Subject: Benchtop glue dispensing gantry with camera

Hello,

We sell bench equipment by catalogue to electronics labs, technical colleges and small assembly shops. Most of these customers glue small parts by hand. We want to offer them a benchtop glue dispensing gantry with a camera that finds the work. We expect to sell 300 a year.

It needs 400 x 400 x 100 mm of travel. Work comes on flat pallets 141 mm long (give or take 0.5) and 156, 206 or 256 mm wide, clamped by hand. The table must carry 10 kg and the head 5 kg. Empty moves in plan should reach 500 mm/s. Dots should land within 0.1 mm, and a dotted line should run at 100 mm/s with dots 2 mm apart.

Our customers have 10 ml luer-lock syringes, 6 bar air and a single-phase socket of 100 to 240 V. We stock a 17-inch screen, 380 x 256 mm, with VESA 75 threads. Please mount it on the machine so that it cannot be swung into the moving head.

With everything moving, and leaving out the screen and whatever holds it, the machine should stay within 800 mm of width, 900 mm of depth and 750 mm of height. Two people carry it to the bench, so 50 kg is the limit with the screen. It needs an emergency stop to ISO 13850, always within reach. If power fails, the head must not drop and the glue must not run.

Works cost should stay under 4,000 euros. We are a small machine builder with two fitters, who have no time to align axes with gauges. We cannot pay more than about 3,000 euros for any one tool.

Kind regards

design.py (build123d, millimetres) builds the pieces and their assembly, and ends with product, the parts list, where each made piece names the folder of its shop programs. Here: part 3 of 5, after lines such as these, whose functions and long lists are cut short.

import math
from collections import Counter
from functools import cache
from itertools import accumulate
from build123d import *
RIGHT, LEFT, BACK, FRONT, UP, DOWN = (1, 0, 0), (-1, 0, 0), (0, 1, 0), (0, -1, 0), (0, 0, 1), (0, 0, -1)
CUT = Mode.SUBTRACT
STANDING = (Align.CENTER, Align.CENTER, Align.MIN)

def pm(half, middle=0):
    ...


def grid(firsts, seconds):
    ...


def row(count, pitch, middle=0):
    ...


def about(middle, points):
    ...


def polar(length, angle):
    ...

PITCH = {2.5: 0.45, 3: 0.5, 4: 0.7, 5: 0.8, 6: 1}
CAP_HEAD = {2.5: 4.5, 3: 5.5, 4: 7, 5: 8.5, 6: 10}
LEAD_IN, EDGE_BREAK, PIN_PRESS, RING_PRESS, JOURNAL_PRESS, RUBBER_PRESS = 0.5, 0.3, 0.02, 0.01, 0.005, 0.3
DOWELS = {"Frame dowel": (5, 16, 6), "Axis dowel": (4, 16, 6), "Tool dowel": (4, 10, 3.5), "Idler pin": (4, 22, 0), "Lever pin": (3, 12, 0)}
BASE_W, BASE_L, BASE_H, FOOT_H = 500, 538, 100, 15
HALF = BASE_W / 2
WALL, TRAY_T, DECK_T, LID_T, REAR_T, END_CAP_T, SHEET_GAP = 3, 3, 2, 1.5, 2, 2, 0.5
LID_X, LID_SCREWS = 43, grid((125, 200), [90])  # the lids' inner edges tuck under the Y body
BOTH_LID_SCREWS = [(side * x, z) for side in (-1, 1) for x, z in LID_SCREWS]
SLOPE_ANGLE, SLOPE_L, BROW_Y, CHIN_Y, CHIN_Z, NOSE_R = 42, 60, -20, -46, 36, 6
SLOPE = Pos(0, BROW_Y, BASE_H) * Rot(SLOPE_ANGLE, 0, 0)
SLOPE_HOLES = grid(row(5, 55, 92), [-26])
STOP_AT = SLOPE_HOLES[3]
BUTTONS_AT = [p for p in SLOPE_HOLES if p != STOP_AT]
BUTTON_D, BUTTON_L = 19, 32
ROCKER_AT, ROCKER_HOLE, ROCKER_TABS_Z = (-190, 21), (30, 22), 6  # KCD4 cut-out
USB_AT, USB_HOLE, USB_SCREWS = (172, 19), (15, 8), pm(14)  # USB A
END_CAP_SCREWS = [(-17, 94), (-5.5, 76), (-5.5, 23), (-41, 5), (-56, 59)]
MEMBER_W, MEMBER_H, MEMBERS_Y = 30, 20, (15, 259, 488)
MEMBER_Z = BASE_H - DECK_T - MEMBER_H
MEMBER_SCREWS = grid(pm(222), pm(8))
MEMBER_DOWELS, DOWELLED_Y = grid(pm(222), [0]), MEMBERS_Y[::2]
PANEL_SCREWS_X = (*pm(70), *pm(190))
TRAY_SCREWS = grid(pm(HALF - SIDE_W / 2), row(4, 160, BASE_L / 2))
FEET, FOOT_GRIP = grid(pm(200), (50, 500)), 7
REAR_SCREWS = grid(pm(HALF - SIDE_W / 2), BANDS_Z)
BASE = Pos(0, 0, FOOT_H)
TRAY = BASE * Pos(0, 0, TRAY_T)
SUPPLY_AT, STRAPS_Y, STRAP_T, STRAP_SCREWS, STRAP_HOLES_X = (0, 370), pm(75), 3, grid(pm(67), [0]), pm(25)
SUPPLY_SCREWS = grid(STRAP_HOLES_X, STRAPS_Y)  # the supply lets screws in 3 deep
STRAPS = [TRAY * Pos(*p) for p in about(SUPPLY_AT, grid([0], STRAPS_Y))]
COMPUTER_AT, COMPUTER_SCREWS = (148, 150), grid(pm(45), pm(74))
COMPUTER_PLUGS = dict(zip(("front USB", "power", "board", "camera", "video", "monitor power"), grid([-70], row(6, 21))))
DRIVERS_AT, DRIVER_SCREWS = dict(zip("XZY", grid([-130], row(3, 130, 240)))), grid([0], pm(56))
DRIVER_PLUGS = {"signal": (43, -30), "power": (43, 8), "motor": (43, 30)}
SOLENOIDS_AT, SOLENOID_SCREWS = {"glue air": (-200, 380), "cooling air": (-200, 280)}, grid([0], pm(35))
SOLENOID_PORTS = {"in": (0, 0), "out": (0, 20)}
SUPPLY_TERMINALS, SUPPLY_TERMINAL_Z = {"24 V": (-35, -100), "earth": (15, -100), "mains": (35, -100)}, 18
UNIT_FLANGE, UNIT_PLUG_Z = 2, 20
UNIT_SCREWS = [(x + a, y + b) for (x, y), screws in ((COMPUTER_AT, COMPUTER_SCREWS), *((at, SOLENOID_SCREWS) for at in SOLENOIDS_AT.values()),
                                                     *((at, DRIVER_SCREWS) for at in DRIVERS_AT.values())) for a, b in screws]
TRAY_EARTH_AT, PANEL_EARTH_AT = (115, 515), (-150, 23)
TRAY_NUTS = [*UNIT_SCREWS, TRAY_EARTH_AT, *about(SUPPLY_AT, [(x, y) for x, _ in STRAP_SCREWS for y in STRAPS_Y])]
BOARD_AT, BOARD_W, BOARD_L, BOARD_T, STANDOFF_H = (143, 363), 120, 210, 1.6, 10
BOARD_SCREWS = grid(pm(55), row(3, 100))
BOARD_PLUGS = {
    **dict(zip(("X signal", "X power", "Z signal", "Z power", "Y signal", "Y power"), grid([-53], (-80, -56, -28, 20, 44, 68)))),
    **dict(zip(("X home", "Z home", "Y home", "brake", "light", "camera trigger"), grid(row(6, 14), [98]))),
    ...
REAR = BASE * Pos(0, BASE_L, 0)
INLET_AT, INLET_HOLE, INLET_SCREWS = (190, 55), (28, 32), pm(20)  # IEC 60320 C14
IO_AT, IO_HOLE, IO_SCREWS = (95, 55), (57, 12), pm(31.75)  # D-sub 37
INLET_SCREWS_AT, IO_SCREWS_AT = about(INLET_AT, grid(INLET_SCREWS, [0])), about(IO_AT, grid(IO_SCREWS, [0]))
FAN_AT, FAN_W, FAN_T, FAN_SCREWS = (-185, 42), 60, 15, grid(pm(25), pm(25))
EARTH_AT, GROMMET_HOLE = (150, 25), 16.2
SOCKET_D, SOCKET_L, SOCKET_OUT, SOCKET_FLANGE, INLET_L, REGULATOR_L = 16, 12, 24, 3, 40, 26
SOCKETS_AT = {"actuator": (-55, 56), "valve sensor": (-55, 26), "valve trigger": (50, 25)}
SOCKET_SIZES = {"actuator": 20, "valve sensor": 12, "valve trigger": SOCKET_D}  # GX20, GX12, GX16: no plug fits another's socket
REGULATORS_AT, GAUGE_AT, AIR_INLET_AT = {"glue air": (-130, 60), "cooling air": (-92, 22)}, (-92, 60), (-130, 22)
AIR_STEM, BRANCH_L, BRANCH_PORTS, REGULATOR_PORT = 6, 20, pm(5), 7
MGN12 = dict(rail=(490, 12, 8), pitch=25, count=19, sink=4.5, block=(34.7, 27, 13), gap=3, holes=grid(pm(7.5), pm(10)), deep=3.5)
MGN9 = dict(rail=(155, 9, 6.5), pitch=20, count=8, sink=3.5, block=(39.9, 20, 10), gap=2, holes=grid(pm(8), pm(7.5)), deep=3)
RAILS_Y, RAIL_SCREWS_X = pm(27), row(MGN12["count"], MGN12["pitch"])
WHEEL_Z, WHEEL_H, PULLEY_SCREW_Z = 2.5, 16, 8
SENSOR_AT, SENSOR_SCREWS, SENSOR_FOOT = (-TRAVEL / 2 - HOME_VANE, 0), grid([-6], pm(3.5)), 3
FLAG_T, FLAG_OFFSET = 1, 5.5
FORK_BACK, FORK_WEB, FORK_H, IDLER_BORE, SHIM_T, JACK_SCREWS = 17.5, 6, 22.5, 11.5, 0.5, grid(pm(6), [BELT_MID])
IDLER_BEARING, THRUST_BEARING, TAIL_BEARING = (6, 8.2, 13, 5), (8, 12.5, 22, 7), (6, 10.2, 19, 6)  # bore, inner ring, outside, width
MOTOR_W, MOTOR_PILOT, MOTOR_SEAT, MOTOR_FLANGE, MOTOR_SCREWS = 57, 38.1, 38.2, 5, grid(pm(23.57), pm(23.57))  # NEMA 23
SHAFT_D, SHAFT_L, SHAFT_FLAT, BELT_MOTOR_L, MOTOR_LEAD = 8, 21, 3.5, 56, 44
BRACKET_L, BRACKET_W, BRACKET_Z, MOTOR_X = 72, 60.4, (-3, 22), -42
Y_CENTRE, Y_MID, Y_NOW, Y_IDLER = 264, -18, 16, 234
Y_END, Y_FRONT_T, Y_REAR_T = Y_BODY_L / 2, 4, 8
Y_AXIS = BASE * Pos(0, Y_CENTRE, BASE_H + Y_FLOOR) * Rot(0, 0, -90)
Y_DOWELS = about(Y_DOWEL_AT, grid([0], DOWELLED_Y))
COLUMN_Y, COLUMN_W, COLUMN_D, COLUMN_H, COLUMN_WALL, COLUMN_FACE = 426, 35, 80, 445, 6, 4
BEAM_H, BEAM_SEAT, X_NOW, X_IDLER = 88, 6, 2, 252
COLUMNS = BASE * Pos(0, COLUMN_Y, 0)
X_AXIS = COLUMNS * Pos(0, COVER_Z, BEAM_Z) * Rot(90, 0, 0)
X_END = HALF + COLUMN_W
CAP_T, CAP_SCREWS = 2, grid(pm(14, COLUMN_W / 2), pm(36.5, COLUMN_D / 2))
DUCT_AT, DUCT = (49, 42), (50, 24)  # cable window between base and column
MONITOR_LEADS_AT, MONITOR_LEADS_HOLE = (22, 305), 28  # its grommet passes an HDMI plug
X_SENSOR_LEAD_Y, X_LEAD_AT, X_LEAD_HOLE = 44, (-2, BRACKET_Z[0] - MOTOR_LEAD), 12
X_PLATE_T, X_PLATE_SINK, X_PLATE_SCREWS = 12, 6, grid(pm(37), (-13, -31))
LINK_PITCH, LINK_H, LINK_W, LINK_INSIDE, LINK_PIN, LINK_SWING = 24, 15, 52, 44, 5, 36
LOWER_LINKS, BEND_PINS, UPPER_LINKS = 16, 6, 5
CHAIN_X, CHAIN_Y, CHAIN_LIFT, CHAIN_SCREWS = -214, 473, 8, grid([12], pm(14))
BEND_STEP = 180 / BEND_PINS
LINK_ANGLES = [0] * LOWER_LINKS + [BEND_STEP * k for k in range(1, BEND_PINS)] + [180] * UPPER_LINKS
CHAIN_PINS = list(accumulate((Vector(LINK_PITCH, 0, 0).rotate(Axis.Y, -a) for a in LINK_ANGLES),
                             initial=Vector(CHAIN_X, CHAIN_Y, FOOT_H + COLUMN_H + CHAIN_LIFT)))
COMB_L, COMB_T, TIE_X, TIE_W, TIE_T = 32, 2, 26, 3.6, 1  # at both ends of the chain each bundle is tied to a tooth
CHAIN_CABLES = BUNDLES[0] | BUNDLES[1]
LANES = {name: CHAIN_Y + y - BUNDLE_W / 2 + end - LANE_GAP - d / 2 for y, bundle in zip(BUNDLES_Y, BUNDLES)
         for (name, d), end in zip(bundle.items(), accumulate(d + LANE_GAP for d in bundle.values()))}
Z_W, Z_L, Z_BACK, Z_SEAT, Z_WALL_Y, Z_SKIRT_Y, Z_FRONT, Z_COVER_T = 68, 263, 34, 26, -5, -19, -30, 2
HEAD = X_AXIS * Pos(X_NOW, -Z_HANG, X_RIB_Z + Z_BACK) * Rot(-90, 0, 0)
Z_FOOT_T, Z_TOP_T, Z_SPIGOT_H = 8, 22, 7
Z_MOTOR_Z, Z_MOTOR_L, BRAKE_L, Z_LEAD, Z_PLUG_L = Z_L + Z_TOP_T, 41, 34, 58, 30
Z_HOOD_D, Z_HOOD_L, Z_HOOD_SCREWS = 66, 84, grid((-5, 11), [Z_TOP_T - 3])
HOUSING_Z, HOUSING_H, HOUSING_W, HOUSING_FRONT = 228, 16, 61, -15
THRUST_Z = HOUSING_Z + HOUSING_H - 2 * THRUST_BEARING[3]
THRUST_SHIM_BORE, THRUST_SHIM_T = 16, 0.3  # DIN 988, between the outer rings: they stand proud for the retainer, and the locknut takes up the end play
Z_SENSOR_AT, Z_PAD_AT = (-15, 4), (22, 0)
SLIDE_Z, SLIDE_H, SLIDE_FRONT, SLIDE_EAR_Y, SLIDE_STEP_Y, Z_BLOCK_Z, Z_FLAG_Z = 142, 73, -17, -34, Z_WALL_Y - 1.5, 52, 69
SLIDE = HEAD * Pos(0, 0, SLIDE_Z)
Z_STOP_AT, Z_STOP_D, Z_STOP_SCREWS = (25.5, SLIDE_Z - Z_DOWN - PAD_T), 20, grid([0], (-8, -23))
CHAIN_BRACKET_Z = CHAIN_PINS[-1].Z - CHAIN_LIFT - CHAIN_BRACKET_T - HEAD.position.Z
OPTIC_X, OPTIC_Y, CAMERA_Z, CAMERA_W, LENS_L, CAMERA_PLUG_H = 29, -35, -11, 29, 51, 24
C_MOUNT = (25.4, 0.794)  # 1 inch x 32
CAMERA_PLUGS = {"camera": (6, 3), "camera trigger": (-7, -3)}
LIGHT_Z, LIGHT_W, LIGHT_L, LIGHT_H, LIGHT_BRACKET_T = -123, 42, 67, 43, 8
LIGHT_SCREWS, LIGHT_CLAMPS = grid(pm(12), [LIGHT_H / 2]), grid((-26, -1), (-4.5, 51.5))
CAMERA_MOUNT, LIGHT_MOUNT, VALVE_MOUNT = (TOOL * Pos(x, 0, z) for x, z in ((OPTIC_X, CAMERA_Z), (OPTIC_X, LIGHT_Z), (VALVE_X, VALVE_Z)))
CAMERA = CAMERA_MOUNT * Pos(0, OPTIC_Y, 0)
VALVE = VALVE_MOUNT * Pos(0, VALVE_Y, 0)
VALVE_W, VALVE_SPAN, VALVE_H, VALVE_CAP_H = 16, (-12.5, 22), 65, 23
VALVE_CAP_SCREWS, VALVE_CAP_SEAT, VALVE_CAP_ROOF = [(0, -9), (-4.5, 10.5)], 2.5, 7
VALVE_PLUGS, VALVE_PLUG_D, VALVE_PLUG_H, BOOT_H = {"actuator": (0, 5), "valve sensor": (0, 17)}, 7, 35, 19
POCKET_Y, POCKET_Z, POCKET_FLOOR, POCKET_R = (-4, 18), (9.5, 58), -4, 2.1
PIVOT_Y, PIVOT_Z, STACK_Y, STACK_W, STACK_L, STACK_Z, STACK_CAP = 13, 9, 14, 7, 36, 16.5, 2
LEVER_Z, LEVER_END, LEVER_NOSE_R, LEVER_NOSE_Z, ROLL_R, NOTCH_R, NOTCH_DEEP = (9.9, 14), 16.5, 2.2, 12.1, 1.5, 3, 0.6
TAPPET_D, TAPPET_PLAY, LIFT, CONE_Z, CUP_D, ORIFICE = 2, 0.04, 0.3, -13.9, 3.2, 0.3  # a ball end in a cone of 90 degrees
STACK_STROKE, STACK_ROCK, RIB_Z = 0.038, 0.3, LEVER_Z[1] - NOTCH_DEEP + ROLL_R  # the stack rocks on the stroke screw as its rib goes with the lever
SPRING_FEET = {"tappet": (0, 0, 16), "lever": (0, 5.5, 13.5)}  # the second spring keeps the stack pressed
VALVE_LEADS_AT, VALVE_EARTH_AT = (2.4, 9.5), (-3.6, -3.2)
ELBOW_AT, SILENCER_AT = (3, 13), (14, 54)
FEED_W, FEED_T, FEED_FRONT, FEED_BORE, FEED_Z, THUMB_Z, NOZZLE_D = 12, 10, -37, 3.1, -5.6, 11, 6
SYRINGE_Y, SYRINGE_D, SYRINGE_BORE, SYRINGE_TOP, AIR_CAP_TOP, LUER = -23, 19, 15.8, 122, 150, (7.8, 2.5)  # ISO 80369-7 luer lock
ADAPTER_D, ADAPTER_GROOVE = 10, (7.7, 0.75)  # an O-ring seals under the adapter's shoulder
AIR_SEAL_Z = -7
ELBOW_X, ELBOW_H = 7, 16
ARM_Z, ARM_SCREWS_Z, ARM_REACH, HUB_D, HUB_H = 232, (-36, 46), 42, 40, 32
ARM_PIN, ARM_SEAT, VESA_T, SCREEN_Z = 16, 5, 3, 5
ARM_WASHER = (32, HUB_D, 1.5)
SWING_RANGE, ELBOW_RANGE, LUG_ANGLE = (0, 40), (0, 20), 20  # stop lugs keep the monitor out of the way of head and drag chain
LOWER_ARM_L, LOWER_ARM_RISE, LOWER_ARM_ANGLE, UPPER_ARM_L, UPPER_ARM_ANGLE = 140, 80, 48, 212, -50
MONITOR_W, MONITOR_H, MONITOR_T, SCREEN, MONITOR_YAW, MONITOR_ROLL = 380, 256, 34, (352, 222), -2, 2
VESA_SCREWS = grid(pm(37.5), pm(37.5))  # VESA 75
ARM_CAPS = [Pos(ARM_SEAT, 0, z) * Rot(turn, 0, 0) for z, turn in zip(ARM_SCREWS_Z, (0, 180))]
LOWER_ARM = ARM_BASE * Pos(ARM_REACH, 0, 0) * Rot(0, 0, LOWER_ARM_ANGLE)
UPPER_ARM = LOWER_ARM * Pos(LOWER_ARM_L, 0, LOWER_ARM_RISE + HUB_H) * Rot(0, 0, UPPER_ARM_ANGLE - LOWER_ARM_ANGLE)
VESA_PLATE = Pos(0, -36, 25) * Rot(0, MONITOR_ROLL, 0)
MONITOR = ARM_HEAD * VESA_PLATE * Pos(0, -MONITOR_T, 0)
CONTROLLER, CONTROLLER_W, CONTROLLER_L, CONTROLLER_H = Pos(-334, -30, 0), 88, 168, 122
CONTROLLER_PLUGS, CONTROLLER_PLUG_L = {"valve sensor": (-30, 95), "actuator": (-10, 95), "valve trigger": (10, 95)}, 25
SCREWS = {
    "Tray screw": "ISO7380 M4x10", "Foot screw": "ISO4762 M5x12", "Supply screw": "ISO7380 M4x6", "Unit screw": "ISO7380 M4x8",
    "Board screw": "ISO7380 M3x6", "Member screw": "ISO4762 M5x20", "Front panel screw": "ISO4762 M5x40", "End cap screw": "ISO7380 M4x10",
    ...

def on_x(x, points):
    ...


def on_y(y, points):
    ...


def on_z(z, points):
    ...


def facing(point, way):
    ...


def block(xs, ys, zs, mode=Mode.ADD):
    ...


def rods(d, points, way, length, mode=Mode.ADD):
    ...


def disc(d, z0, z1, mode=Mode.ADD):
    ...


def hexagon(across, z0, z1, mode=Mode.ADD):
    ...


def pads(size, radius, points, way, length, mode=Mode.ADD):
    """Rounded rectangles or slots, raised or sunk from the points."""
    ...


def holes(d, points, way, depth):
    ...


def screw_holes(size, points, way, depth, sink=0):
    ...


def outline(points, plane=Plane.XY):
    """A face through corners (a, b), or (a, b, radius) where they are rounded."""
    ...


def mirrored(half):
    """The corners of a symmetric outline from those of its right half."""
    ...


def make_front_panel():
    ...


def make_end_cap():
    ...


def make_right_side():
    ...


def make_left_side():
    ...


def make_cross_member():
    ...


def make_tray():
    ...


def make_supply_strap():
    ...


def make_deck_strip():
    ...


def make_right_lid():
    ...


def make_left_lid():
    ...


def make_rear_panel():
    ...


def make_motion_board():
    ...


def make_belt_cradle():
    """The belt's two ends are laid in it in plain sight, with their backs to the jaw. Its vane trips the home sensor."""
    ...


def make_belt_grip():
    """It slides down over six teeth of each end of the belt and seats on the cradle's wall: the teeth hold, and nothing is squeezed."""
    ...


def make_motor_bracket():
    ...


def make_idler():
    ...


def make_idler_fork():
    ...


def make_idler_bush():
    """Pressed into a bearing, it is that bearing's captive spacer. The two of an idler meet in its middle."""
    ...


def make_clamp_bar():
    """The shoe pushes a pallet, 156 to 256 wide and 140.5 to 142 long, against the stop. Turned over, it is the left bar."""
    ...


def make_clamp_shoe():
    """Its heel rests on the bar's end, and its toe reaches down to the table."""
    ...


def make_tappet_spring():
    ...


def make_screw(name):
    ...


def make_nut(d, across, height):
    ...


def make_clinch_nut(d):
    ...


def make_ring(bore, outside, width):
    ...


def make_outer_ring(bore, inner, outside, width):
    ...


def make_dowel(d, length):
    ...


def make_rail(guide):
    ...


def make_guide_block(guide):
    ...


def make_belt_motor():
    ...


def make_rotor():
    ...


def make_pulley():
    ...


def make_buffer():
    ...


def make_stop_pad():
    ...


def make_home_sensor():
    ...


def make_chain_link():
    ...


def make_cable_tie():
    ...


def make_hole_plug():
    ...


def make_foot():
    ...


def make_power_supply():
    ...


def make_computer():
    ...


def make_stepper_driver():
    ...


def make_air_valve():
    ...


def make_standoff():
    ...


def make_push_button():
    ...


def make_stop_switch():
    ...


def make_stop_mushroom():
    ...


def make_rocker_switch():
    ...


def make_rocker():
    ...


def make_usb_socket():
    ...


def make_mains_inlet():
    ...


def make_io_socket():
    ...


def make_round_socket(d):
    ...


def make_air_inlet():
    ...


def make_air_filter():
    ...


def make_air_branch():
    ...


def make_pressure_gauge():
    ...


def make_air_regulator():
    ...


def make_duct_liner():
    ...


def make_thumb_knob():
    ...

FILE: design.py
def make_lens():
    with BuildPart() as lens:
        disc(C_MOUNT[0], -LENS_L, 4)
        for d, low, high in ((27, -14, 0), (29.5, -24, -16), (29, -42, -25), (28, -LENS_L, -45)):  # barrel, iris, focus, filter ring
            disc(d, low, high)
        disc(22, -LENS_L, 3 - LENS_L, CUT)
        rods(3.5, [(0, 0, -20)], RIGHT, 19)
        rods(3.5, [(0, 0, -30)], FRONT, 19)
    return lens.part


def make_light():
    with BuildPart() as light:
        pads((LIGHT_W, LIGHT_L), 1, [(0, -LIGHT_L / 2, 0)], UP, LIGHT_H)
        pads((28, 28), 2, [(0, OPTIC_Y + LIGHT_BRACKET_T, 0)], UP, LIGHT_H, CUT)
        holes(3, on_y(0, LIGHT_SCREWS), FRONT, 5)
        rods(3, on_z(LIGHT_H, grid(pm(LIGHT_W / 2 - 3), row(3, 30, -LIGHT_L / 2))), UP, 1)  # screw heads
        rods(3, on_y(-LIGHT_L, grid(pm(LIGHT_W / 2 - 4), [4])), FRONT, 0.4)
        for way in (LEFT, RIGHT):
            rods(3, [(way[0] * LIGHT_W / 2, 4 - LIGHT_L, 4)], way, 0.4)
    return light.part


def make_piezo_stack():
    with BuildPart() as stack:
        block(pm(STACK_W / 2), pm(STACK_W / 2), (0, STACK_L))
        disc(5.5, STACK_L, STACK_L + STACK_CAP + LEAD_IN)
        with Locations((0, 0, STACK_L + STACK_CAP)):  # seat of the stroke screw's tip
            Cone(1.9, 1.9 + LEAD_IN, LEAD_IN, align=STANDING, mode=CUT)
    return stack.part


def make_piezo_plunger():
    rib = RIB_Z - STACK_Z
    with BuildPart() as plunger:
        block(pm(STACK_W / 2), pm(STACK_W / 2), (rib, 0))
        rods(2 * ROLL_R, [(-STACK_W / 2, 0, rib)], RIGHT, STACK_W)
    return plunger.part


def make_stack_sensor():
    with BuildPart() as sensor:
        block((STACK_W / 2, STACK_W / 2 + 1), pm(2.5), pm(5, STACK_L / 2))
    return sensor.part


def make_spring_screw():
    with BuildPart() as screw:
        disc(4, 0, 33)
        disc(2.5, -2, 0)
        hexagon(2, 31, 33, CUT)
    return screw.part


def make_tappet():
    r, top = (TAPPET_D - TAPPET_PLAY) / 2, SPRING_FEET["tappet"][2]
    tip = CONE_Z + r * (math.sqrt(2) - 1)
    with BuildPart() as tappet:
        disc(2 * r, tip + r, top)
        with Locations((0, 0, tip + r)):
            Sphere(r)
        disc(5, LEVER_NOSE_Z + LEVER_NOSE_R, top)
        disc(2.6, top, top + 2)
    return tappet.part


def make_nozzle():
    with BuildPart() as nozzle:
        hexagon(8, -4, -SHIM_T)
        disc(3, -4.5, 0)
        disc(NOZZLE_D, -SHIM_T, 3)
        apex = CONE_Z + FEED_T
        revolve(outline([(0, apex), (CUP_D / 2, apex + CUP_D / 2), (CUP_D / 2, 3), (0, 3)], Plane.XZ), Axis.Z, mode=CUT)
        disc(ORIFICE, -4.5, 0, CUT)
    return nozzle.part


def make_luer_adapter():  # the 6 % luer cone, which seals, is left undrawn
    with BuildPart() as adapter:
        disc(ADAPTER_D - 0.04, 0, 18)
        for side in (-1, 1):  # spanner flats
            block((side * 4, side * ADAPTER_D), pm(ADAPTER_D), (3, 8), CUT)
        disc(ADAPTER_GROOVE[0], 0, ADAPTER_GROOVE[1], CUT)
        disc(5, -3, 1)
        disc(LUER[0], 18, 26)
        disc(2.5, -3, 26, CUT)
    return adapter.part


def make_thumb_screw():
    with BuildPart() as screw:
        disc(3, -10, 0)
        disc(10, 0, 4)
        chamfer(screw.edges().sort_by(Axis.Z)[-1], 0.6)
    return screw.part


def make_syringe():
    r, bore = SYRINGE_D / 2, SYRINGE_BORE / 2
    with BuildPart() as syringe:
        wall = [(LUER[0] / 2, 20), (5.2, 20), (5.2, 29), (r, 35), (r, SYRINGE_TOP), (bore, SYRINGE_TOP), (bore, 36), (1.25, 29), (1.25, 26), (LUER[0] / 2, 26)]
        revolve(outline(wall, Plane.XZ), Axis.Z)
        pads((34, 21), 8, [(0, 0, SYRINGE_TOP)], DOWN, 2)
        disc(SYRINGE_BORE, 40, SYRINGE_TOP, CUT)
    return syringe.part


def make_air_cap():
    with BuildPart() as cap:
        pads((42, 23), 9, [(0, 0, -5)], UP, 10)
        block(pm(17.2), pm(12), (-2.1, 0), CUT)  # hooks under the syringe's flange
        block(pm(12), pm(12), (-5, 0), CUT)
        disc(SYRINGE_BORE - 0.1, -10, 0)
        disc(SYRINGE_BORE, AIR_SEAL_Z - 1, AIR_SEAL_Z + 1, CUT)
        disc(SYRINGE_BORE - 2.5, -10, 0)
        disc(8, 5, 15)
        disc(4.5, 15, AIR_CAP_TOP - SYRINGE_TOP)
        disc(2, -10, AIR_CAP_TOP - SYRINGE_TOP, CUT)
    return cap.part


def make_valve_plug():
    with BuildPart() as plug:
        disc(VALVE_PLUG_D, -VALVE_CAP_ROOF, VALVE_PLUG_H)
        for low, high in ((0, 3), (12, 26)):
            disc(8.5, low, high)
    return plug.part


def make_boot():
    with BuildPart() as boot:
        Cone(3.6, 2.8, BOOT_H, align=STANDING)
    return boot.part


def make_air_elbow():
    with BuildPart() as elbow:
        rods(5, [(0, 0, 0)], LEFT, 3.5)
        rods(8, [(0, 0, 0)], RIGHT, ELBOW_X)
        rods(9, [(ELBOW_X, 0, -5)], UP, ELBOW_H + 5)
        block(pm(2, ELBOW_X), pm(0.4), (-5, -4), CUT)  # slot of the throttle's needle
        holes(2.5, [(ELBOW_X, 0, -2)], UP, ELBOW_H + 2)
        holes(2, [(ELBOW_X, 0, 0)], LEFT, ELBOW_X + 3.5)
    return elbow.part


def make_silencer():
    with BuildPart() as silencer:
        disc(5, -3.5, 0)
        hexagon(8, 0, 3)
        disc(6.5, 3, 7)
    return silencer.part


def hub(x, z, pin):
    """An eye of the monitor arm, with the pin for the next link or the bore for the one before."""
    rods(HUB_D, [(x, 0, z)], UP, HUB_H)
    if pin:
        rods(ARM_PIN - 0.1, [(x, 0, z + HUB_H)], UP, 24)
    else:
        holes(ARM_PIN, [(x, 0, z)], UP, 25)


def stop_arc(place, angles, play=0):
    """The stop lug on a pivot, or with play the groove in which it runs."""
    section = outline([(11 - play, 0), (15 + play, 0), (15 + play, 3 + play), (11 - play, 3 + play)], Plane(Pos(*place) * Rot(0, 0, angles[0]) * Plane.XZ.location))
    revolve(section, Axis(place, UP), angles[1] - angles[0], mode=CUT if play else Mode.ADD)


def arm_cap_outline(plane):
    return outline(mirrored([(12, -10, 10), (12, 9, 2.5)]), plane)


def make_arm_base():
    with BuildPart() as base:
        pads((54, 122), 26, [(0, 0, 4)], RIGHT, 10)
        fillet(base.faces().sort_by(Axis.X)[-1].edges(), 3)
        extrude(outline([(8, -27), (ARM_REACH, -11), (ARM_REACH, 0), (8, 0)], Plane.XZ), HUB_D / 2 - 1, both=True)
        rods(HUB_D, [(ARM_REACH, 0, 0)], DOWN, 11)
        rods(ARM_PIN - 0.1, [(ARM_REACH, 0, 0)], UP, 24)
        holes(HUB_D, [(ARM_REACH, 0, 0)], DOWN, ARM_WASHER[2])
        rods(ARM_WASHER[0], [(ARM_REACH, 0, 0)], DOWN, ARM_WASHER[2])
        stop_arc((ARM_REACH, 0, 0), (LOWER_ARM_ANGLE, LOWER_ARM_ANGLE + LUG_ANGLE))
        for place in ARM_CAPS:
            extrude(arm_cap_outline(Plane(place * Plane.YZ.location)), 6, mode=CUT)
        screw_holes(6, on_x(0, grid([0], ARM_SCREWS_Z)), RIGHT, ARM_SEAT)
    return base.part


def make_arm_screw_cap():
    with BuildPart() as cap:
        extrude(arm_cap_outline(Plane.YZ), 8)
        holes(CAP_HEAD[6] - 0.1, [(0, 0, 0)], RIGHT, 6.5)
    return cap.part


def make_lower_arm():
    end, rise = LOWER_ARM_L, LOWER_ARM_RISE
    with BuildPart() as arm:
        extrude(outline([(10, 1), (21, 1), (end - 10, rise + 1), (end - 10, rise + HUB_H - 1), (end - 22, rise + HUB_H - 1), (10, HUB_H - 3)], Plane.XZ), 15, both=True)
        hub(0, 0, pin=False)
        hub(end, rise, pin=True)
        holes(4, [(-HUB_D / 2, 0, HUB_H / 2)], RIGHT, 3)  # socket of the friction screw
        stop_arc((0, 0, 0), (-SWING_RANGE[1], LUG_ANGLE - SWING_RANGE[0]), play=0.3)
        stop_arc((end, 0, rise + HUB_H), (UPPER_ARM_ANGLE - LOWER_ARM_ANGLE, UPPER_ARM_ANGLE - LOWER_ARM_ANGLE + LUG_ANGLE))
    return arm.part


def make_arm_cable_cover():
    slope = math.degrees(math.atan2(LOWER_ARM_RISE, LOWER_ARM_L - 31))
    with BuildPart() as cover:
        with Locations(Pos(21, 0, 1) * Rot(0, -slope, 0)):
            block((2, 120), pm(15), (-2, 0))
    return cover.part


def make_upper_arm():
    with BuildPart() as arm:
        pads((32, HUB_H - 4), 6, [(0, 0, HUB_H / 2 + 1)], RIGHT, UPPER_ARM_L)
        hub(0, 0, pin=False)
        hub(UPPER_ARM_L, 0, pin=True)
        stop_arc((0, 0, 0), (-ELBOW_RANGE[1], LUG_ANGLE - ELBOW_RANGE[0]), play=0.3)
    return arm.part


def make_arm_head():
    with BuildPart() as head:
        block(pm(13), (-34, 0), (8, HUB_H))
        hub(0, 0, pin=False)
        with Locations(VESA_PLATE):
            block(pm(45), (0, VESA_T), pm(45))
            screw_holes(4, on_y(0, VESA_SCREWS), BACK, VESA_T)
    return head.part


def make_monitor():
    with BuildPart() as monitor:
        pads((MONITOR_W, MONITOR_H), 5, [(0, 0, 0)], BACK, 18)
        chamfer(monitor.faces().sort_by(Axis.Y)[0].edges(), 1)
        pads((270, 170), 15, [(0, 18, 0)], BACK, MONITOR_T - 18)
        pads(SCREEN, 0.5, [(0, 0, SCREEN_Z)], BACK, 4, CUT)
        pads((9, 2.5), 1, on_y(0, grid(row(5, 13, 85), [9 - MONITOR_H / 2])), FRONT, 0.6)
        pads((3, 22), 1.5, on_y(MONITOR_T, grid(row(15, 14), [66])), FRONT, 1.5, CUT)
        holes(4, on_y(MONITOR_T, VESA_SCREWS), FRONT, 9)
    return monitor.part


def make_pane(size, radius, thickness):
    with BuildPart() as pane:
        pads(size, radius, [(0, 0, 0)], FRONT, thickness)
    return pane.part


def make_controller_case():
    w, top = CONTROLLER_W - 4, CONTROLLER_H - 7
    with BuildPart() as case:
        pads((w, top - 5), 2, [(0, 2.5, (top + 5) / 2)], BACK, CONTROLLER_L - 2.5)
        rods(12, on_z(0, grid(pm(30), (25, CONTROLLER_L - 15))), UP, 5)
        holes(4.5, on_z(top, grid(row(8, 8.5), row(17, 8.5, 86))), DOWN, 1.5)
        for x in pm(w / 2 - 4):  # ribs along the top's edges
            pads((5, 3), 1, [(x, 2.5, top)], BACK, CONTROLLER_L - 2.5)
        for name, place in CONTROLLER_PLUGS.items():
            rods(SOCKET_SIZES[name] - 4, on_y(CONTROLLER_L, [place]), BACK, CONTROLLER_PLUG_L)
    return case.part


def make_controller_face():
    edge, h = CONTROLLER_W / 2, CONTROLLER_H
    with BuildPart() as face:
        extrude(outline(mirrored([(edge - 16, 5), (edge - 12, 0), (edge, 0, 2), (edge, h, 2), (edge - 12, h), (edge - 16, h - 5)]), Plane.XZ), -2.5)
        pads((7, 4), 2, on_y(0, grid(pm(edge - 6.5), (4.5, h - 4.5))), BACK, 2.5, CUT)
        holes(2.5, on_y(0, grid(row(4, 10, 12), [21])), BACK, 2.5)  # lamps
    return face.part


def make_seal(bore, cord):
    with BuildPart() as seal:
        Torus((bore + cord) / 2, cord / 2)
    return seal.part

# ---------------------------------------------------------------- places (pairs are Y, then X; Z follows as the third)

GUIDES = (Y_AXIS * Pos(Y_MID, 0, 0), X_AXIS)
CARRIAGES = (Y_AXIS * Pos(Y_NOW, 0, 0), X_AXIS * Pos(X_NOW, 0, 0))
BRACKETS = (Y_AXIS * Pos(-Y_END - Y_REAR_T, 0, 0), X_AXIS * Pos(-X_END - X_PLATE_T, 0, 0))
IDLERS = (Y_AXIS * Pos(Y_IDLER, 0, 0), X_AXIS * Pos(X_IDLER, 0, 0))
BELT_MOTORS = [at * Pos(MOTOR_X, 0, BRACKET_Z[0]) for at in BRACKETS]
PULLEYS = [at * Pos(MOTOR_X, 0, WHEEL_Z) for at in BRACKETS]
Z_MOTOR = HEAD * Pos(0, 0, Z_MOTOR_Z) * Rot(0, 180, 0)
Z_HOOD = Z_MOTOR * Pos(0, 0, Z_SPIGOT_H - Z_HOOD_L)
Z_GUIDE = HEAD * Location(Plane((0, Z_SEAT, 0), x_dir=UP, z_dir=FRONT))
HOUSING, MOTOR_PLATE, CHAIN_BRACKET = (HEAD * Pos(0, 0, z) for z in (HOUSING_Z, Z_L, CHAIN_BRACKET_Z))
SENSORS = [*(at * Pos(*SENSOR_AT) * Rot(0, 0, 180) for at in GUIDES), HOUSING * Location(Plane(*on_y(HOUSING_FRONT, [Z_SENSOR_AT]), x_dir=DOWN, z_dir=FRONT))]
BONDS = [TRAY * Pos(*TRAY_EARTH_AT), BASE * Location(facing(*on_y(0, [PANEL_EARTH_AT]), BACK))]
FLAG = SLIDE * Location(facing((Z_SENSOR_AT[0] - FLAG_OFFSET, SLIDE_FRONT, Z_FLAG_Z), FRONT))
Z_STOP = HEAD * Pos(*on_y(Z_SEAT, [Z_STOP_AT]))
IDLER_BEARINGS = [at * Pos(0, 0, z) for at in IDLERS for z in (WHEEL_Z, WHEEL_Z + WHEEL_H - IDLER_BEARING[3])]
THRUST_BEARINGS = [HEAD * Pos(0, 0, THRUST_Z + k * (THRUST_BEARING[3] + THRUST_SHIM_T)) for k in range(2)]
COLUMN_CAPS = [COLUMNS * Pos(x, 0, COLUMN_H - CAP_T) for x in (-X_END, HALF)]
BOARD = TRAY * Pos(*BOARD_AT, STANDOFF_H)
ROCKER, USB = BASE * Pos(*on_y(CHIN_Y, [ROCKER_AT])), BASE * Pos(*on_y(CHIN_Y + WALL, [USB_AT]))
SYRINGE = VALVE * Pos(0, SYRINGE_Y, 0) * Rot(0, 0, -45)
STACK = VALVE * Pos(0, STACK_Y, STACK_Z)
STROKE_SCREW = STACK * Pos(0, 0, STACK_L + STACK_CAP + 10)
HEAD_LOOP = [Vector(30, 496, 640), Vector(-54, 470, 636), Vector(-80, 415, 552)]
BUNDLE_TIE = Location(Plane((HEAD_LOOP[1] + 3 * HEAD_LOOP[2]) / 4, z_dir=HEAD_LOOP[2] - HEAD_LOOP[1]))
LINKS = range(1, len(LINK_ANGLES) + 1)
fitted = Counter()


def placed(part, frame, points, way):
    return [frame * Location(facing(p, way)) * part for p in points]


def screws(name, frames, points, way):
    """Screws driven along way, their heads bearing at the points."""
    copies = [c for frame in frames for c in placed(make_screw(SCREWS[name]), frame, points, tuple(-v for v in way))]
    fitted[name] += len(copies)
    return copies


def dowels(name, frames, points, way):
    """Pins that stand along way out of the face on which the points lie."""
    d, length, out = DOWELS[name]
    copies = [frame * Location(facing(p, way)) * Pos(0, 0, out - length) * make_dowel(d, length) for frame in frames for p in points]
    fitted[name] += len(copies)
    return copies


def hood_place(bracket, reach, length, span):
    return bracket * Location(facing((-reach, 0, sum(span) / 2), RIGHT)) * Rot(0, 0, 90)


# ---------------------------------------------------------------- cable ways

FRAME, CARRIAGE, TOOLS = "frame", "x carriage", "z slide"
DUCT_Z, RISER_X = FOOT_H + DUCT_AT[1] + 1, -HALF - 17


def at(frame, *point):
    return (frame * Pos(*point)).position


def on(body, *points):
    return [(body, Vector(p)) for p in points]


def bent(corners, radius):
    """Points with directions along straight runs between corners, rounded to the radius."""
    runs = [b - a for (_, a), (_, b) in zip(corners, corners[1:])]
    room = [run.length / (1.02 if k in (0, len(runs) - 1) else 2.04) for k, run in enumerate(runs)]
    ways = [run.normalized() for run in runs]
    points = [(*corners[0], ways[0])]
    for k, (body, corner) in enumerate(corners[1:-1]):
        cut = min(radius * math.tan(math.radians(ways[k].get_angle(ways[k + 1]) / 2)), room[k], room[k + 1])
        if cut > 0.5:
            points += [(body, corner - ways[k] * cut, ways[k]), (body, corner + ways[k + 1] * cut, ways[k + 1])]
    return points + [(*corners[-1], ways[-1])]


def cable(d, points, finish="black rubber"):
    return {"d": d, "finish": finish, "through": [[body, [round(v, 2) for v in p], [round(v, 3) for v in way]] for body, p, way in points]}


def lead(d, *corners, finish="black rubber"):
    return cable(d, bent(on(FRAME, *corners), 3.2 * d), finish)


def level(z, *points):
    return [(*tuple(p)[:2], z) for p in points]


def hop(d, start, end, z, *corners, finish="black rubber"):
    """A lead in the base: up from one plug, across at height z, and down into the other."""
    return lead(d, start, *level(z, start, *corners, end), end, finish=finish)


def board_plug(name):
    return at(BOARD, *BOARD_PLUGS[name], BOARD_T + 1)


def unit_plug(place, plug, z=UNIT_PLUG_Z):
    return at(TRAY * Pos(*place), *plug, z)


def driver_plug(axis, name):
    return unit_plug(DRIVERS_AT[axis], DRIVER_PLUGS[name])


def computer_plug(name):
    return unit_plug(COMPUTER_AT, COMPUTER_PLUGS[name])


def supply_terminal(name):
    return unit_plug(SUPPLY_AT, SUPPLY_TERMINALS[name], STRAP_T + SUPPLY_TERMINAL_Z)


def rear(place, y):
    return at(REAR, place[0], y, place[1])


def from_rear(d, start, end, *corners, finish="black rubber"):
    return lead(d, start, *level(start.Z, *corners, end), end, finish=finish)


def back_to_back(d, start, end, finish):
    """A loop between two units on the rear panel."""
    y = min(start.Y, end.Y) - 16
    return lead(d, start, (start.X, y, start.Z), (end.X, y, end.Z), end, finish=finish)


def valve_pin(name, angle):
    return at(VALVE * Pos(*VALVE_PLUGS[name]), *polar(1.2, angle), VALVE_H + VALVE_CAP_H - VALVE_CAP_ROOF)


def valve_core(start, angle, name, finish, *corners):
    """From the stack through the body's roof to a pin of that plug."""
    hole, end = VALVE * Pos(*VALVE_LEADS_AT) * Pos(*polar(0.7, angle)), valve_pin(name, angle)
    way = on("stack", start) + on(TOOLS, start + Vector(0, 0, 1.5), *corners, at(hole, 0, 0, POCKET_Z[1] - 1), at(hole, 0, 0, VALVE_H + 3), end - Vector(0, 0, 4), end)
    return cable(0.9, bent(way, 3), finish)


def head_cable(name, in_base, on_head, finish="black rubber"):
    """From the base up the left column, along the drag chain, and on to its place on the head."""
    d, y = CHAIN_CABLES[name], LANES[name]
    aside = Vector(0, y - CHAIN_Y, 0)
    first, last = CHAIN_PINS[0] + aside, CHAIN_PINS[-1] + aside
    riser = on(FRAME, *in_base, (RISER_X, y, DUCT_Z), (RISER_X, y, first.Z), first - Vector(12, 0, 0))
    links = [(f"link {k}", (a + b) / 2 + aside, (b - a).normalized()) for k, a, b in zip(LINKS, CHAIN_PINS, CHAIN_PINS[1:])]
    return cable(d, bent(riser, 3.1 * d) + links + bent(on(CARRIAGE, last - Vector(COMB_L, 0, 0)) + on_head, 45), finish)


def to_duct(name, plug):
    return [plug, *level(DUCT_Z, plug, (plug.X, LANES[name]))]


def head_loop(name, k):
    """The tied bundle that arches from the chain round the left of the head and takes up the Z stroke."""
    spread = Vector(*polar(5, 51 * k), 0)
    spread += Vector(0, 0, -spread.X)
    return on(CARRIAGE, (-9, LANES[name], CHAIN_PINS[-1].Z), *(corner + spread for corner in HEAD_LOOP))


def button_lead(place, plug):
    start, knee = at(BASE * SLOPE, *place, -BUTTON_L), at(BASE * SLOPE, *place, -BUTTON_L - 12)
    return lead(3, start, knee, *level(knee.Z, (knee.X, 45), (plug.X, 70), plug), plug)


def controller_lead(name, k):
    x, z = CONTROLLER_PLUGS[name]
    start, end = at(CONTROLLER, x, CONTROLLER_L + CONTROLLER_PLUG_L, z), rear(SOCKETS_AT[name], REAR_T + SOCKET_OUT - 6)
    bench = level(2.5, (start.X, 330), (-335 + 6 * k, 420), (-335 + 6 * k, 645 - 6 * k), (end.X - 40, 645 - 6 * k))
    return cable(5, bent(on(FRAME, start, start + Vector(0, 50, 0), *bench, end + Vector(0, 62, 0), end), 45))


def monitor_lead(name, k):
    side = 5.4 * k - 2.7
    plug, hole = computer_plug(name), at(COLUMNS, X_END, *MONITOR_LEADS_AT) - Vector(0, side, 0)
    inside = [plug, *level(DUCT_Z + 5, plug, (120 + side, plug.Y + 50), (120 + side, hole.Y + 20), (-RISER_X, hole.Y + 20)), (-RISER_X, hole.Y, hole.Z), hole + Vector(22, 0, 0)]
    arm = on(FRAME, (350, 436 - side, 266)) + on("lower arm", at(LOWER_ARM, 72, -24 - side, 20), at(LOWER_ARM, 112, -30 - side, 84))
    arm += on("upper arm", at(UPPER_ARM, 75, side, -10), at(UPPER_ARM, UPPER_ARM_L - 45, side, -2))
    back = on("monitor", at(MONITOR, 2 * side, MONITOR_T + 35, -68), at(MONITOR, 2 * side, MONITOR_T, -68))
    return cable(5, bent(on(FRAME, *inside) + arm + back, 18))


def harness():
    inlet, earth = rear(INLET_AT, -INLET_L), rear(EARTH_AT, -7)
    tray_bond, panel_bond = (at(place, 0, 0, 2.5) for place in BONDS)
    live_in, live_out = (at(ROCKER, x, 24, ROCKER_TABS_Z) for x in (7, -7))
    y_motor, x_motor = (at(m, MOTOR_W / 2, 0, -MOTOR_LEAD) for m in BELT_MOTORS)
    y_home, x_home, z_home = (s.position for s in SENSORS)
    z_motor, brake = (at(Z_MOTOR, x, MOTOR_W / 2 + Z_PLUG_L, -Z_LEAD) for x in (2, -2.5))
    usb, fan = at(USB, 0, 20, 5.5), rear((FAN_AT[0] + 25, FAN_AT[1] + 19), -FAN_T)
    glue_branch, cooling_branch = (rear(AIR_INLET_AT, REAR_T - SOCKET_L - BRANCH_L) + Vector(x, 0, 0) for x in BRANCH_PORTS)
    glue_in, glue_out, gauge_port = (rear(p, -REGULATOR_L) for p in about(REGULATORS_AT["glue air"], [polar(REGULATOR_PORT, a) for a in (240, 120, 0)]))
    cooling_in, cooling_out = (rear(p, -REGULATOR_L) for p in about(REGULATORS_AT["cooling air"], grid([0], pm(REGULATOR_PORT))))
    gauge_in, gauge_out = (rear(p, REAR_T - SOCKET_L) for p in about(GAUGE_AT, grid(pm(3.5), [0])))
    air_in, air = ({name: unit_plug(p, port) for name, p in SOLENOIDS_AT.items()} for port in SOLENOID_PORTS.values())
    socket = {name: rear(p, REAR_T - SOCKET_L) for name, p in SOCKETS_AT.items()}
    camera = {name: at(CAMERA, *p, CAMERA_W + CAMERA_PLUG_H) for name, p in CAMERA_PLUGS.items()}
    valve = {name: at(VALVE, *p, VALVE_H + VALVE_CAP_H + VALVE_PLUG_H + BOOT_H) for name, p in VALVE_PLUGS.items()}
    syringe, elbow = at(SYRINGE, 0, 0, AIR_CAP_TOP), at(VALVE * Pos(VALVE_W / 2, *ELBOW_AT), ELBOW_X, 0, ELBOW_H)
    light, chain_z = at(LIGHT_MOUNT, -12, -LIGHT_BRACKET_T - LIGHT_L + 8, LIGHT_H), CHAIN_PINS[-1].Z
    green, tube = "#b9c425 plastic", "#e6e9ec plastic"
    return [
        lead(6, inlet, *level(inlet.Z, (inlet.X, 480), (208, 455), (208, 55), (live_in.X, 55), live_in), live_in),
        hop(6, live_out, supply_terminal("mains"), 78, (live_out.X, 64), (supply_terminal("mains").X, 64)),
        lead(2.5, inlet + Vector(-8, 0, -8), inlet + Vector(-8, -12, -8), (earth.X, inlet.Y - 12, inlet.Z - 8), *level(inlet.Z - 8, earth), earth + Vector(0, 0, 2), finish=green),
        hop(2.5, earth + Vector(0, 2.5, 2), supply_terminal("earth"), 56, (80, 490), (80, 290), finish=green),
        hop(2.5, earth + Vector(-1, 4, 2), tray_bond, 54, finish=green),
        back_to_back(2.5, earth + Vector(-1, 0, 2), socket["actuator"] + Vector(0, 0, 5), finish=green),
        lead(2.5, earth + Vector(1, 4, 2), *level(86, earth + Vector(1, 4, 0), (earth.X, 40), (panel_bond.X, 40)), panel_bond + Vector(0, 20, 0), panel_bond, finish=green),
        hop(8, supply_terminal("24 V"), board_plug("supply"), 92),  # two cores of 2.5 mm2, laid over the other leads
        hop(4, board_plug("computer"), computer_plug("power"), 66),
        hop(4, board_plug("USB"), computer_plug("board"), 60),
        hop(4, usb, computer_plug("front USB"), 52, (usb.X, 40), (computer_plug("front USB").X, 40)),
        *[hop(4, board_plug(f"{axis} {name}"), driver_plug(axis, name), z) for axis in "XYZ" for name, z in (("signal", 72), ("power", 78))],
        *[button_lead(p, board_plug(name)) for name, p in zip(("button 1", "button 2", "button 3", "reset"), BUTTONS_AT)],
        button_lead(STOP_AT, board_plug("stop")),
        from_rear(5, y_motor, driver_plug("Y", "motor"), (0, 450), (driver_plug("Y", "motor").X, 450)),
        lead(3, y_home, *level(84, y_home, board_plug("Y home")), board_plug("Y home")),
        lead(5, x_motor, (RISER_X - 8, x_motor.Y, x_motor.Z), (RISER_X - 8, x_motor.Y, 52), (-160, x_motor.Y, 52),
             *level(64, (-72, 440), (-72, 190), driver_plug("X", "motor")), driver_plug("X", "motor")),
        lead(3, x_home, *level(x_home.Z, (x_home.X, COLUMN_Y + X_SENSOR_LEAD_Y), (RISER_X + 5, COLUMN_Y + X_SENSOR_LEAD_Y)),
             *level(65, (RISER_X + 5, COLUMN_Y + X_SENSOR_LEAD_Y), (board_plug("X home").X, COLUMN_Y + X_SENSOR_LEAD_Y), board_plug("X home")), board_plug("X home")),
        from_rear(3, fan, board_plug("fan"), (fan.X, board_plug("fan").Y)),
        from_rear(6, rear(IO_AT, -SOCKET_FLANGE - SOCKET_L), board_plug("I/O"), (IO_AT[0], 480)),
        lead(5, socket["valve trigger"], socket["valve trigger"] - Vector(0, 25, 0), *level(70, (72, 470), (72, 400), board_plug("valve trigger")), board_plug("valve trigger")),
        *[hop(3, board_plug(name), unit_plug(p, (0, -21)), 86) for name, p in SOLENOIDS_AT.items()],
        from_rear(3, gauge_out, board_plug("gauge"), (gauge_out.X, 460)),
        *[back_to_back(4, start, end, finish=tube) for start, end in ((glue_branch, glue_in), (cooling_branch, cooling_in), (gauge_port, gauge_in))],
        from_rear(4, glue_out, air_in["glue air"], (glue_out.X, air_in["glue air"].Y), finish=tube),
        lead(4, cooling_out, cooling_out - Vector(0, 30, 0), *level(76, (-110, 440), air_in["cooling air"]), air_in["cooling air"], finish=tube),
        *[head_cable(name, to_duct(name, plug), on(CARRIAGE, (-9, LANES[name], chain_z), end + Vector(0, 26, 0), end))
          for name, plug, end in (("Z motor", driver_plug("Z", "motor"), z_motor), ("brake", board_plug("brake"), brake))],
        head_cable("Z home", to_duct("Z home", board_plug("Z home")), on(CARRIAGE, (z_home.X, LANES["Z home"], chain_z), (z_home.X, LANES["Z home"], z_home.Z), z_home)),
        *[head_cable(name, to_duct(name, plug), head_loop(name, k) + on(TOOLS, (-104 + 5 * k, 280, 448), (-10, 286 - 5 * k, 500 + 6 * k), camera[name] + Vector(0, 0, 24 + 6 * k), camera[name]))
          for k, (name, plug) in enumerate((("camera", computer_plug("camera")), ("camera trigger", board_plug("camera trigger"))))],
        head_cable("light", to_duct("light", board_plug("light")),
                   head_loop("light", 2) + on(TOOLS, (-104, 276, 454), (14, 278, 516), (30, 282, 445), light + Vector(0, -16, 30), light + Vector(0, 0, 10), light)),
        *[head_cable(name, [socket[name], (socket[name].X, LANES[name], DUCT_Z)], head_loop(name, k) + on(TOOLS, (-82, 372, 470 + 4 * k), valve[name] + Vector(0, 0, 26), valve[name]))
          for k, name in enumerate(VALVE_PLUGS, 3)],
        head_cable("glue air", to_duct("glue air", air["glue air"]), head_loop("glue air", 5) + on(TOOLS, (-80, 340, 515), syringe + Vector(0, 0, 58), syringe), tube),
        head_cable("cooling air", to_duct("cooling air", air["cooling air"]), head_loop("cooling air", 6) + on(TOOLS, (-80, 335, 508), elbow + Vector(0, 0, 172), elbow), tube),
        valve_core(at(STACK, 3, -2.9, STACK_L), 30, "actuator", "red plastic"), valve_core(at(STACK, 1.8, -2.9, STACK_L), 150, "actuator", "black plastic"),
        valve_core(at(STACK, STACK_W / 2 + 0.6, -2, STACK_L / 2 + 5), 270, "valve sensor", "white plastic", at(STACK, STACK_W / 2 + 0.6, -4.5, STACK_L - 5)),
        cable(0.9, bent(on(TOOLS, at(VALVE, *VALVE_EARTH_AT, VALVE_H + 1.4), at(VALVE, *VALVE_EARTH_AT, VALVE_H + 5),
                           valve_pin("actuator", 270) - Vector(0, 0, 4), valve_pin("actuator", 270)), 3), green),
        *[controller_lead(name, k) for k, name in enumerate(CONTROLLER_PLUGS)],
        *[monitor_lead(name, k) for k, name in enumerate(("video", "monitor power"))],
        lead(9, rear(EARTH_AT, 5), rear(EARTH_AT, 85), (60, 622, 5), (-300, 600, 5), (-300, 440, 5), (-266, 412, 25), (-260, COLUMN_Y - 4.5, 146), finish=green),  # coiled bench earth lead
    ]


# ---------------------------------------------------------------- words for the product's lists

def copies(name, first=None, last=None):
    """All screws of that name, the first so many copies, or those from first to last."""
    first, last = (first, last) if last else (1, first or fitted[name])
    return [f"{name}-{k}" for k in range(first, last + 1)]


def share(name, count, axis):
    """The copies that belong to axis 0 (Y), 1 (X) or 2 (Z), which has count of them."""
    return copies(name, axis * count + 1, (axis + 1) * count)


def put(names, way=None, travel=60, **more):
    names = [names] if isinstance(names, str) else names
    return {"put": names, **({"from": list(way), "travel": travel} if way else {}), **more}


def group(name, way, travel, *steps):
    return [{"group": name, "steps": list(steps)}, put("@" + name, way, travel)]


def made(material, finish, *names):
    return {name: {"folder": name.lower().replace(" ", "_"), "material": material, "finish": finish} for name in names}


def bought(name, finish, material, grams=None, *threads):
    return {"bought": name, "finish": finish, "material": material, **({"grams": grams} if grams else {}), **({"threads": sum(threads, [])} if threads else {})}


def thread(d, points, way, length, pitch=None, male=False):
    return [{"male": male, "d": d, "pitch": pitch or PITCH[d], "from": list(p), "to": list(Vector(p) + Vector(way) * length)} for p in points]


def stud(d, length, pitch=None, way=DOWN, z=0):
    return thread(d, [(0, 0, z)], way, length, pitch, male=True)


def joint(name, kind, parent, moves, frame, axis, span=None, **more):
    return {"name": name, "type": kind, "on": parent, "moves": moves, "at": list(frame.position), "axis": list(axis), **({"range": list(span)} if span else {}), **more}


def motor_steps(k, plate, along, out):
    return [put(share("Motor bracket", 1, k)), put(share("Belt motor", 1, k) + share("Belt motor rotor", 1, k), -out), put(share("Motor screw", 4, k), -out, 80),
            put(share("Pulley", 1, k), out), put(share("Pulley screw", 1, k), along), put(plate, along), put(share("Bracket screw", 2, k), along)]


def rail_steps(names, places, now, blocks, along, out):
    """The screws of a pair of rails; the blocks are run aside for those that they cover."""
    covered = [name for k, name in enumerate(names) if abs(places[k // 2] - now) < 40]
    return [put([name for name in names if name not in covered], out), put(covered, out, aside={b: list(along * -80) for b in blocks})]


def idler_bearing_steps(n, way):
    """The bush is pressed in while the inner ring lies on the anvil; then the bearing is pressed into the idler by its outer ring."""
    return group(f"idler bearing {n}", way, 60, put([f"Idler bearing inner-{n}", f"Idler bearing outer-{n}"]), put(f"Idler bush-{n}", way))


def guide_steps(k, along, out):
    """Rails, sensor and idler of a belt axis."""
    blocks = share("Guide block", 4, k)
    wheel = group(f"idler wheel {k + 1}", -along, 40, put(share("Idler", 1, k)), *idler_bearing_steps(2 * k + 1, -out), *idler_bearing_steps(2 * k + 2, out))
    return [put(share("Guide rail", 2, k) + blocks, out), *rail_steps(share("Rail screw", 2 * MGN12["count"], k), RAIL_SCREWS_X, (Y_NOW - Y_MID, X_NOW)[k], blocks, along, out),
            put(share("Home sensor", 1, k), out), put(share("Sensor screw", 2, k), out),
            *group(f"idler {k + 1}", out, 60, put(share("Idler fork", 1, k)), *wheel, put(share("Idler pin", 1, k), out))]


def carriage_steps(k, name, along, out):
    """The belt is closed in its cradle before the carriage covers it."""
    buffers = share("Buffer", 4, k)
    return [put(buffers[:2], path=[list(along * 8), list(out * 60)]), put(buffers[2:], path=[list(along * -8), list(out * 60)]),
            put(share("Belt cradle", 1, k), out), put(f"{name} belt-1", in_place="threaded"), put(share("Belt grip", 1, k), out), put(share("Grip screw", 2, k), out),
            put(f"{name} carriage-1", out, 80), put(share("Block screw", 16, k) + share("Clamp screw", 2, k), out)]


def lid_steps(k, name, side):
    """A lid comes off by lifting its outer edge and drawing it out from under the Y body."""
    tilt = {"at": [side * LID_X, 0, FOOT_H + BASE_H - DECK_T], "axis": list(FRONT), "angle": side}
    return [{"group": name, "steps": [put(f"{name}-1"), put(share("Lid nut", 2, k), FRONT)]}, put("@" + name, turn=tilt, path=[[side * 7, 0, 0], [0, 0, 60]])]


def belt_bodies(k, name):
    riders = (("Guide block", 4), ("Block screw", 16), ("Belt cradle", 1), ("Belt grip", 1), ("Grip screw", 2), ("Clamp screw", 2))
    return {f"{name} carriage": [c for piece, count in riders for c in share(piece, count, k)] + CARRIED[name],
            f"{name} rotor": share("Belt motor rotor", 1, k) + share("Pulley", 1, k) + share("Pulley screw", 1, k),
            f"{name} idler": share("Idler", 1, k) + share("Idler bearing outer", 2, k)}


def pose(links, y, z, seconds, jet=0):
    """A step of the job. X moves two pitches for each link that the chain's bend rolls on; the two pins in its middle find their own angle."""
    def in_bend(pin, rolled):
        return 0 < pin - LOWER_LINKS - rolled <= BEND_PINS
    free = (LOWER_LINKS + BEND_PINS // 2, LOWER_LINKS + BEND_PINS // 2 + 1)
    chain = {f"chain {k}": BEND_STEP * (in_bend(k, links) - in_bend(k, 0)) for k in LINKS if k not in free}
    return {"move": {"x": 2 * LINK_PITCH * links, "y": y, "z": z, "jet": jet, **chain}, "seconds": seconds, "steady": True}


if __name__ == "__main__":
    foot, member, end_cap, driver, standoff, button = make_foot(), make_cross_member(), make_end_cap(), make_stepper_driver(), make_standoff(), make_push_button()
    rail, runner, z_rail, z_runner = make_rail(MGN12), make_guide_block(MGN12), make_rail(MGN9), make_guide_block(MGN9)
    buffer, sensor, cradle, grip, bracket = make_buffer(), make_home_sensor(), make_belt_cradle(), make_belt_grip(), make_motor_bracket()
    motor, rotor, pulley, idler, fork = make_belt_motor(), make_rotor(), make_pulley(), make_idler(), make_idler_fork()
    idler_ring, thrust_ring, idler_bush = make_outer_ring(*IDLER_BEARING), make_outer_ring(*THRUST_BEARING), make_idler_bush()
    solenoid, shoe, hole_plug, tie, spring, spring_screw = make_air_valve(), make_clamp_shoe(), make_hole_plug(), make_cable_tie(), make_tappet_spring(), make_spring_screw()
    strap, liner, pad, washer = make_supply_strap(), make_duct_liner(), make_stop_pad(), make_ring(4.3, 8, SHIM_T)
    bar, knob, link, plug, screw_cap, key = make_clamp_bar(), make_thumb_knob(), make_chain_link(), make_valve_plug(), make_arm_screw_cap(), make_pane((12, 12), 2.5, 1)
    assembly = Compound(children=[
        BASE * make_tray(),  # Tray-1
        *placed(make_clinch_nut(4), BASE, on_z(0, TRAY_NUTS), DOWN),  # Tray nut
        *placed(make_clinch_nut(5), TRAY, on_z(0, FEET), UP),  # Foot nut
        BASE * Pos(-HALF, 0, 0) * make_left_side(),  # Left side-1
        BASE * Pos(HALF, 0, 0) * make_right_side(),  # Right side-1
        *screws("Tray screw", [BASE], on_z(0, TRAY_SCREWS), UP),  # Tray screw
        *[Pos(*p) * foot for p in FEET],  # Foot
        *screws("Foot screw", [BASE], on_z(-FOOT_GRIP, FEET), UP),  # Foot screw
        *[BASE * Pos(0, y, MEMBER_Z) * member for y in MEMBERS_Y],  # Cross member
        *screws("Member screw", [BASE * Pos(0, y, MEMBER_Z) for y in MEMBERS_Y], on_z(MEMBER_H - 6, MEMBER_SCREWS), DOWN),  # Member screw
        *dowels("Axis dowel", [BASE * Pos(0, y, MEMBER_Z) for y in DOWELLED_Y], on_z(0, MEMBER_DOWELS), DOWN),  # Axis dowel
        *dowels("Axis dowel", [BASE], on_z(MEMBER_Z + MEMBER_H, Y_DOWELS), UP),  # Axis dowel
        BASE * Pos(0, 0, BASE_H - DECK_T) * make_deck_strip(),  # Deck strip-1
        BASE * Pos(0, 0, BASE_H - DECK_T) * make_left_lid(),  # Left lid-1
        BASE * Pos(0, 0, BASE_H - DECK_T) * make_right_lid(),  # Right lid-1
        *placed(make_clinch_nut(4), REAR, on_y(-LID_T, BOTH_LID_SCREWS), FRONT),  # Lid nut
        *screws("Lid screw", [REAR], on_y(REAR_T + SHIM_T, BOTH_LID_SCREWS), FRONT),  # Lid screw
        *[place * strap for place in STRAPS],  # Supply strap
        TRAY * Pos(*SUPPLY_AT, STRAP_T) * make_power_supply(),  # Power supply-1
        *screws("Supply screw", [TRAY * Pos(*SUPPLY_AT)], on_z(0, SUPPLY_SCREWS), UP),  # Supply screw
        TRAY * Pos(*COMPUTER_AT) * make_computer(),  # Computer-1
        *[TRAY * Pos(*p) * driver for p in DRIVERS_AT.values()],  # Stepper driver
        *[TRAY * Pos(*p) * solenoid for p in SOLENOIDS_AT.values()],  # Air solenoid
        *screws("Unit screw", [TRAY], on_z(UNIT_FLANGE, UNIT_SCREWS), DOWN),  # Unit screw
        *screws("Unit screw", STRAPS, on_z(STRAP_T, STRAP_SCREWS), DOWN),  # Unit screw
        *placed(standoff, BOARD, on_z(-STANDOFF_H, BOARD_SCREWS), UP),  # Standoff
        BOARD * make_motion_board(),  # Motion board-1
        *screws("Board screw", [BOARD], on_z(BOARD_T, BOARD_SCREWS), DOWN),  # Board screw

        BASE * make_front_panel(),  # Front panel-1
        *screws("Front panel screw", [BASE], on_y(MEMBER_W, grid(PANEL_SCREWS_X, [MEMBER_Z + MEMBER_H / 2])), FRONT),  # Front panel screw
        *placed(end_cap, BASE, [(-HALF, 0, 0), (HALF - END_CAP_T, 0, 0)], RIGHT),  # End cap
        *screws("End cap screw", [BASE], on_x(-HALF, END_CAP_SCREWS), RIGHT),  # End cap screw
        *screws("End cap screw", [BASE], on_x(HALF, END_CAP_SCREWS), LEFT),  # End cap screw
        *placed(button, BASE * SLOPE, on_z(0, BUTTONS_AT), UP),  # Push button
        BASE * SLOPE * Pos(*STOP_AT) * make_stop_switch(),  # Stop switch-1
        BASE * SLOPE * Pos(*STOP_AT) * make_stop_mushroom(),  # Stop mushroom-1
        *placed(make_nut(BUTTON_D, 22, 3), BASE * SLOPE, on_z(-WALL, SLOPE_HOLES), DOWN),  # Button nut
        ROCKER * make_rocker_switch(),  # Mains switch-1
        ROCKER * make_rocker(),  # Mains rocker-1
        USB * make_usb_socket(),  # USB socket-1
        *screws("Socket screw", [USB], on_y(-WALL, grid(USB_SCREWS, [0])), BACK),  # Socket screw

        REAR * make_rear_panel(),  # Rear panel-1
        *screws("Rear panel screw", [REAR], on_y(REAR_T, REAR_SCREWS), FRONT),  # Rear panel screw
        Pos(rear(INLET_AT, REAR_T)) * make_mains_inlet(),  # Mains inlet-1
        *placed(make_clinch_nut(3), REAR, on_y(0, INLET_SCREWS_AT), FRONT),  # Inlet nut
        Pos(rear(IO_AT, -SOCKET_FLANGE)) * make_io_socket(),  # IO socket-1
        *screws("Socket screw", [REAR], on_y(REAR_T + SOCKET_FLANGE, INLET_SCREWS_AT) + on_y(REAR_T, IO_SCREWS_AT), FRONT),  # Socket screw
        *placed(make_round_socket(SOCKET_SIZES["valve trigger"]), REAR, on_y(REAR_T, [SOCKETS_AT["valve trigger"]]), BACK),  # Round socket

        *placed(make_round_socket(SOCKET_SIZES["actuator"]), REAR, on_y(REAR_T, [SOCKETS_AT["actuator"]]), BACK),  # Actuator socket
        *placed(make_round_socket(SOCKET_SIZES["valve sensor"]), REAR, on_y(REAR_T, [SOCKETS_AT["valve sensor"]]), BACK),  # Sensor socket
        *placed(make_nut(SOCKET_SIZES["actuator"], 23, 3), REAR, on_y(0, [SOCKETS_AT["actuator"]]), FRONT),  # Actuator socket nut
        *placed(make_nut(SOCKET_SIZES["valve sensor"], 15, 3), REAR, on_y(0, [SOCKETS_AT["valve sensor"]]), FRONT),  # Sensor socket nut
        *placed(make_air_inlet(), REAR, on_y(REAR_T, [AIR_INLET_AT]), BACK),  # Air inlet
        *placed(make_air_filter(), REAR, on_y(REAR_T + SOCKET_L, [AIR_INLET_AT]), BACK),  # Air filter
        *placed(make_air_branch(), REAR, on_y(REAR_T - SOCKET_L, [AIR_INLET_AT]), FRONT),  # Air branch
        *placed(make_air_regulator(), REAR, on_y(0, [REGULATORS_AT["cooling air"]]), BACK),  # Air regulator
        *placed(make_air_regulator(), REAR, on_y(0, [REGULATORS_AT["glue air"]]), BACK),  # Glue regulator
        *placed(make_pressure_gauge(), REAR, on_y(REAR_T, [GAUGE_AT]), BACK),  # Pressure gauge
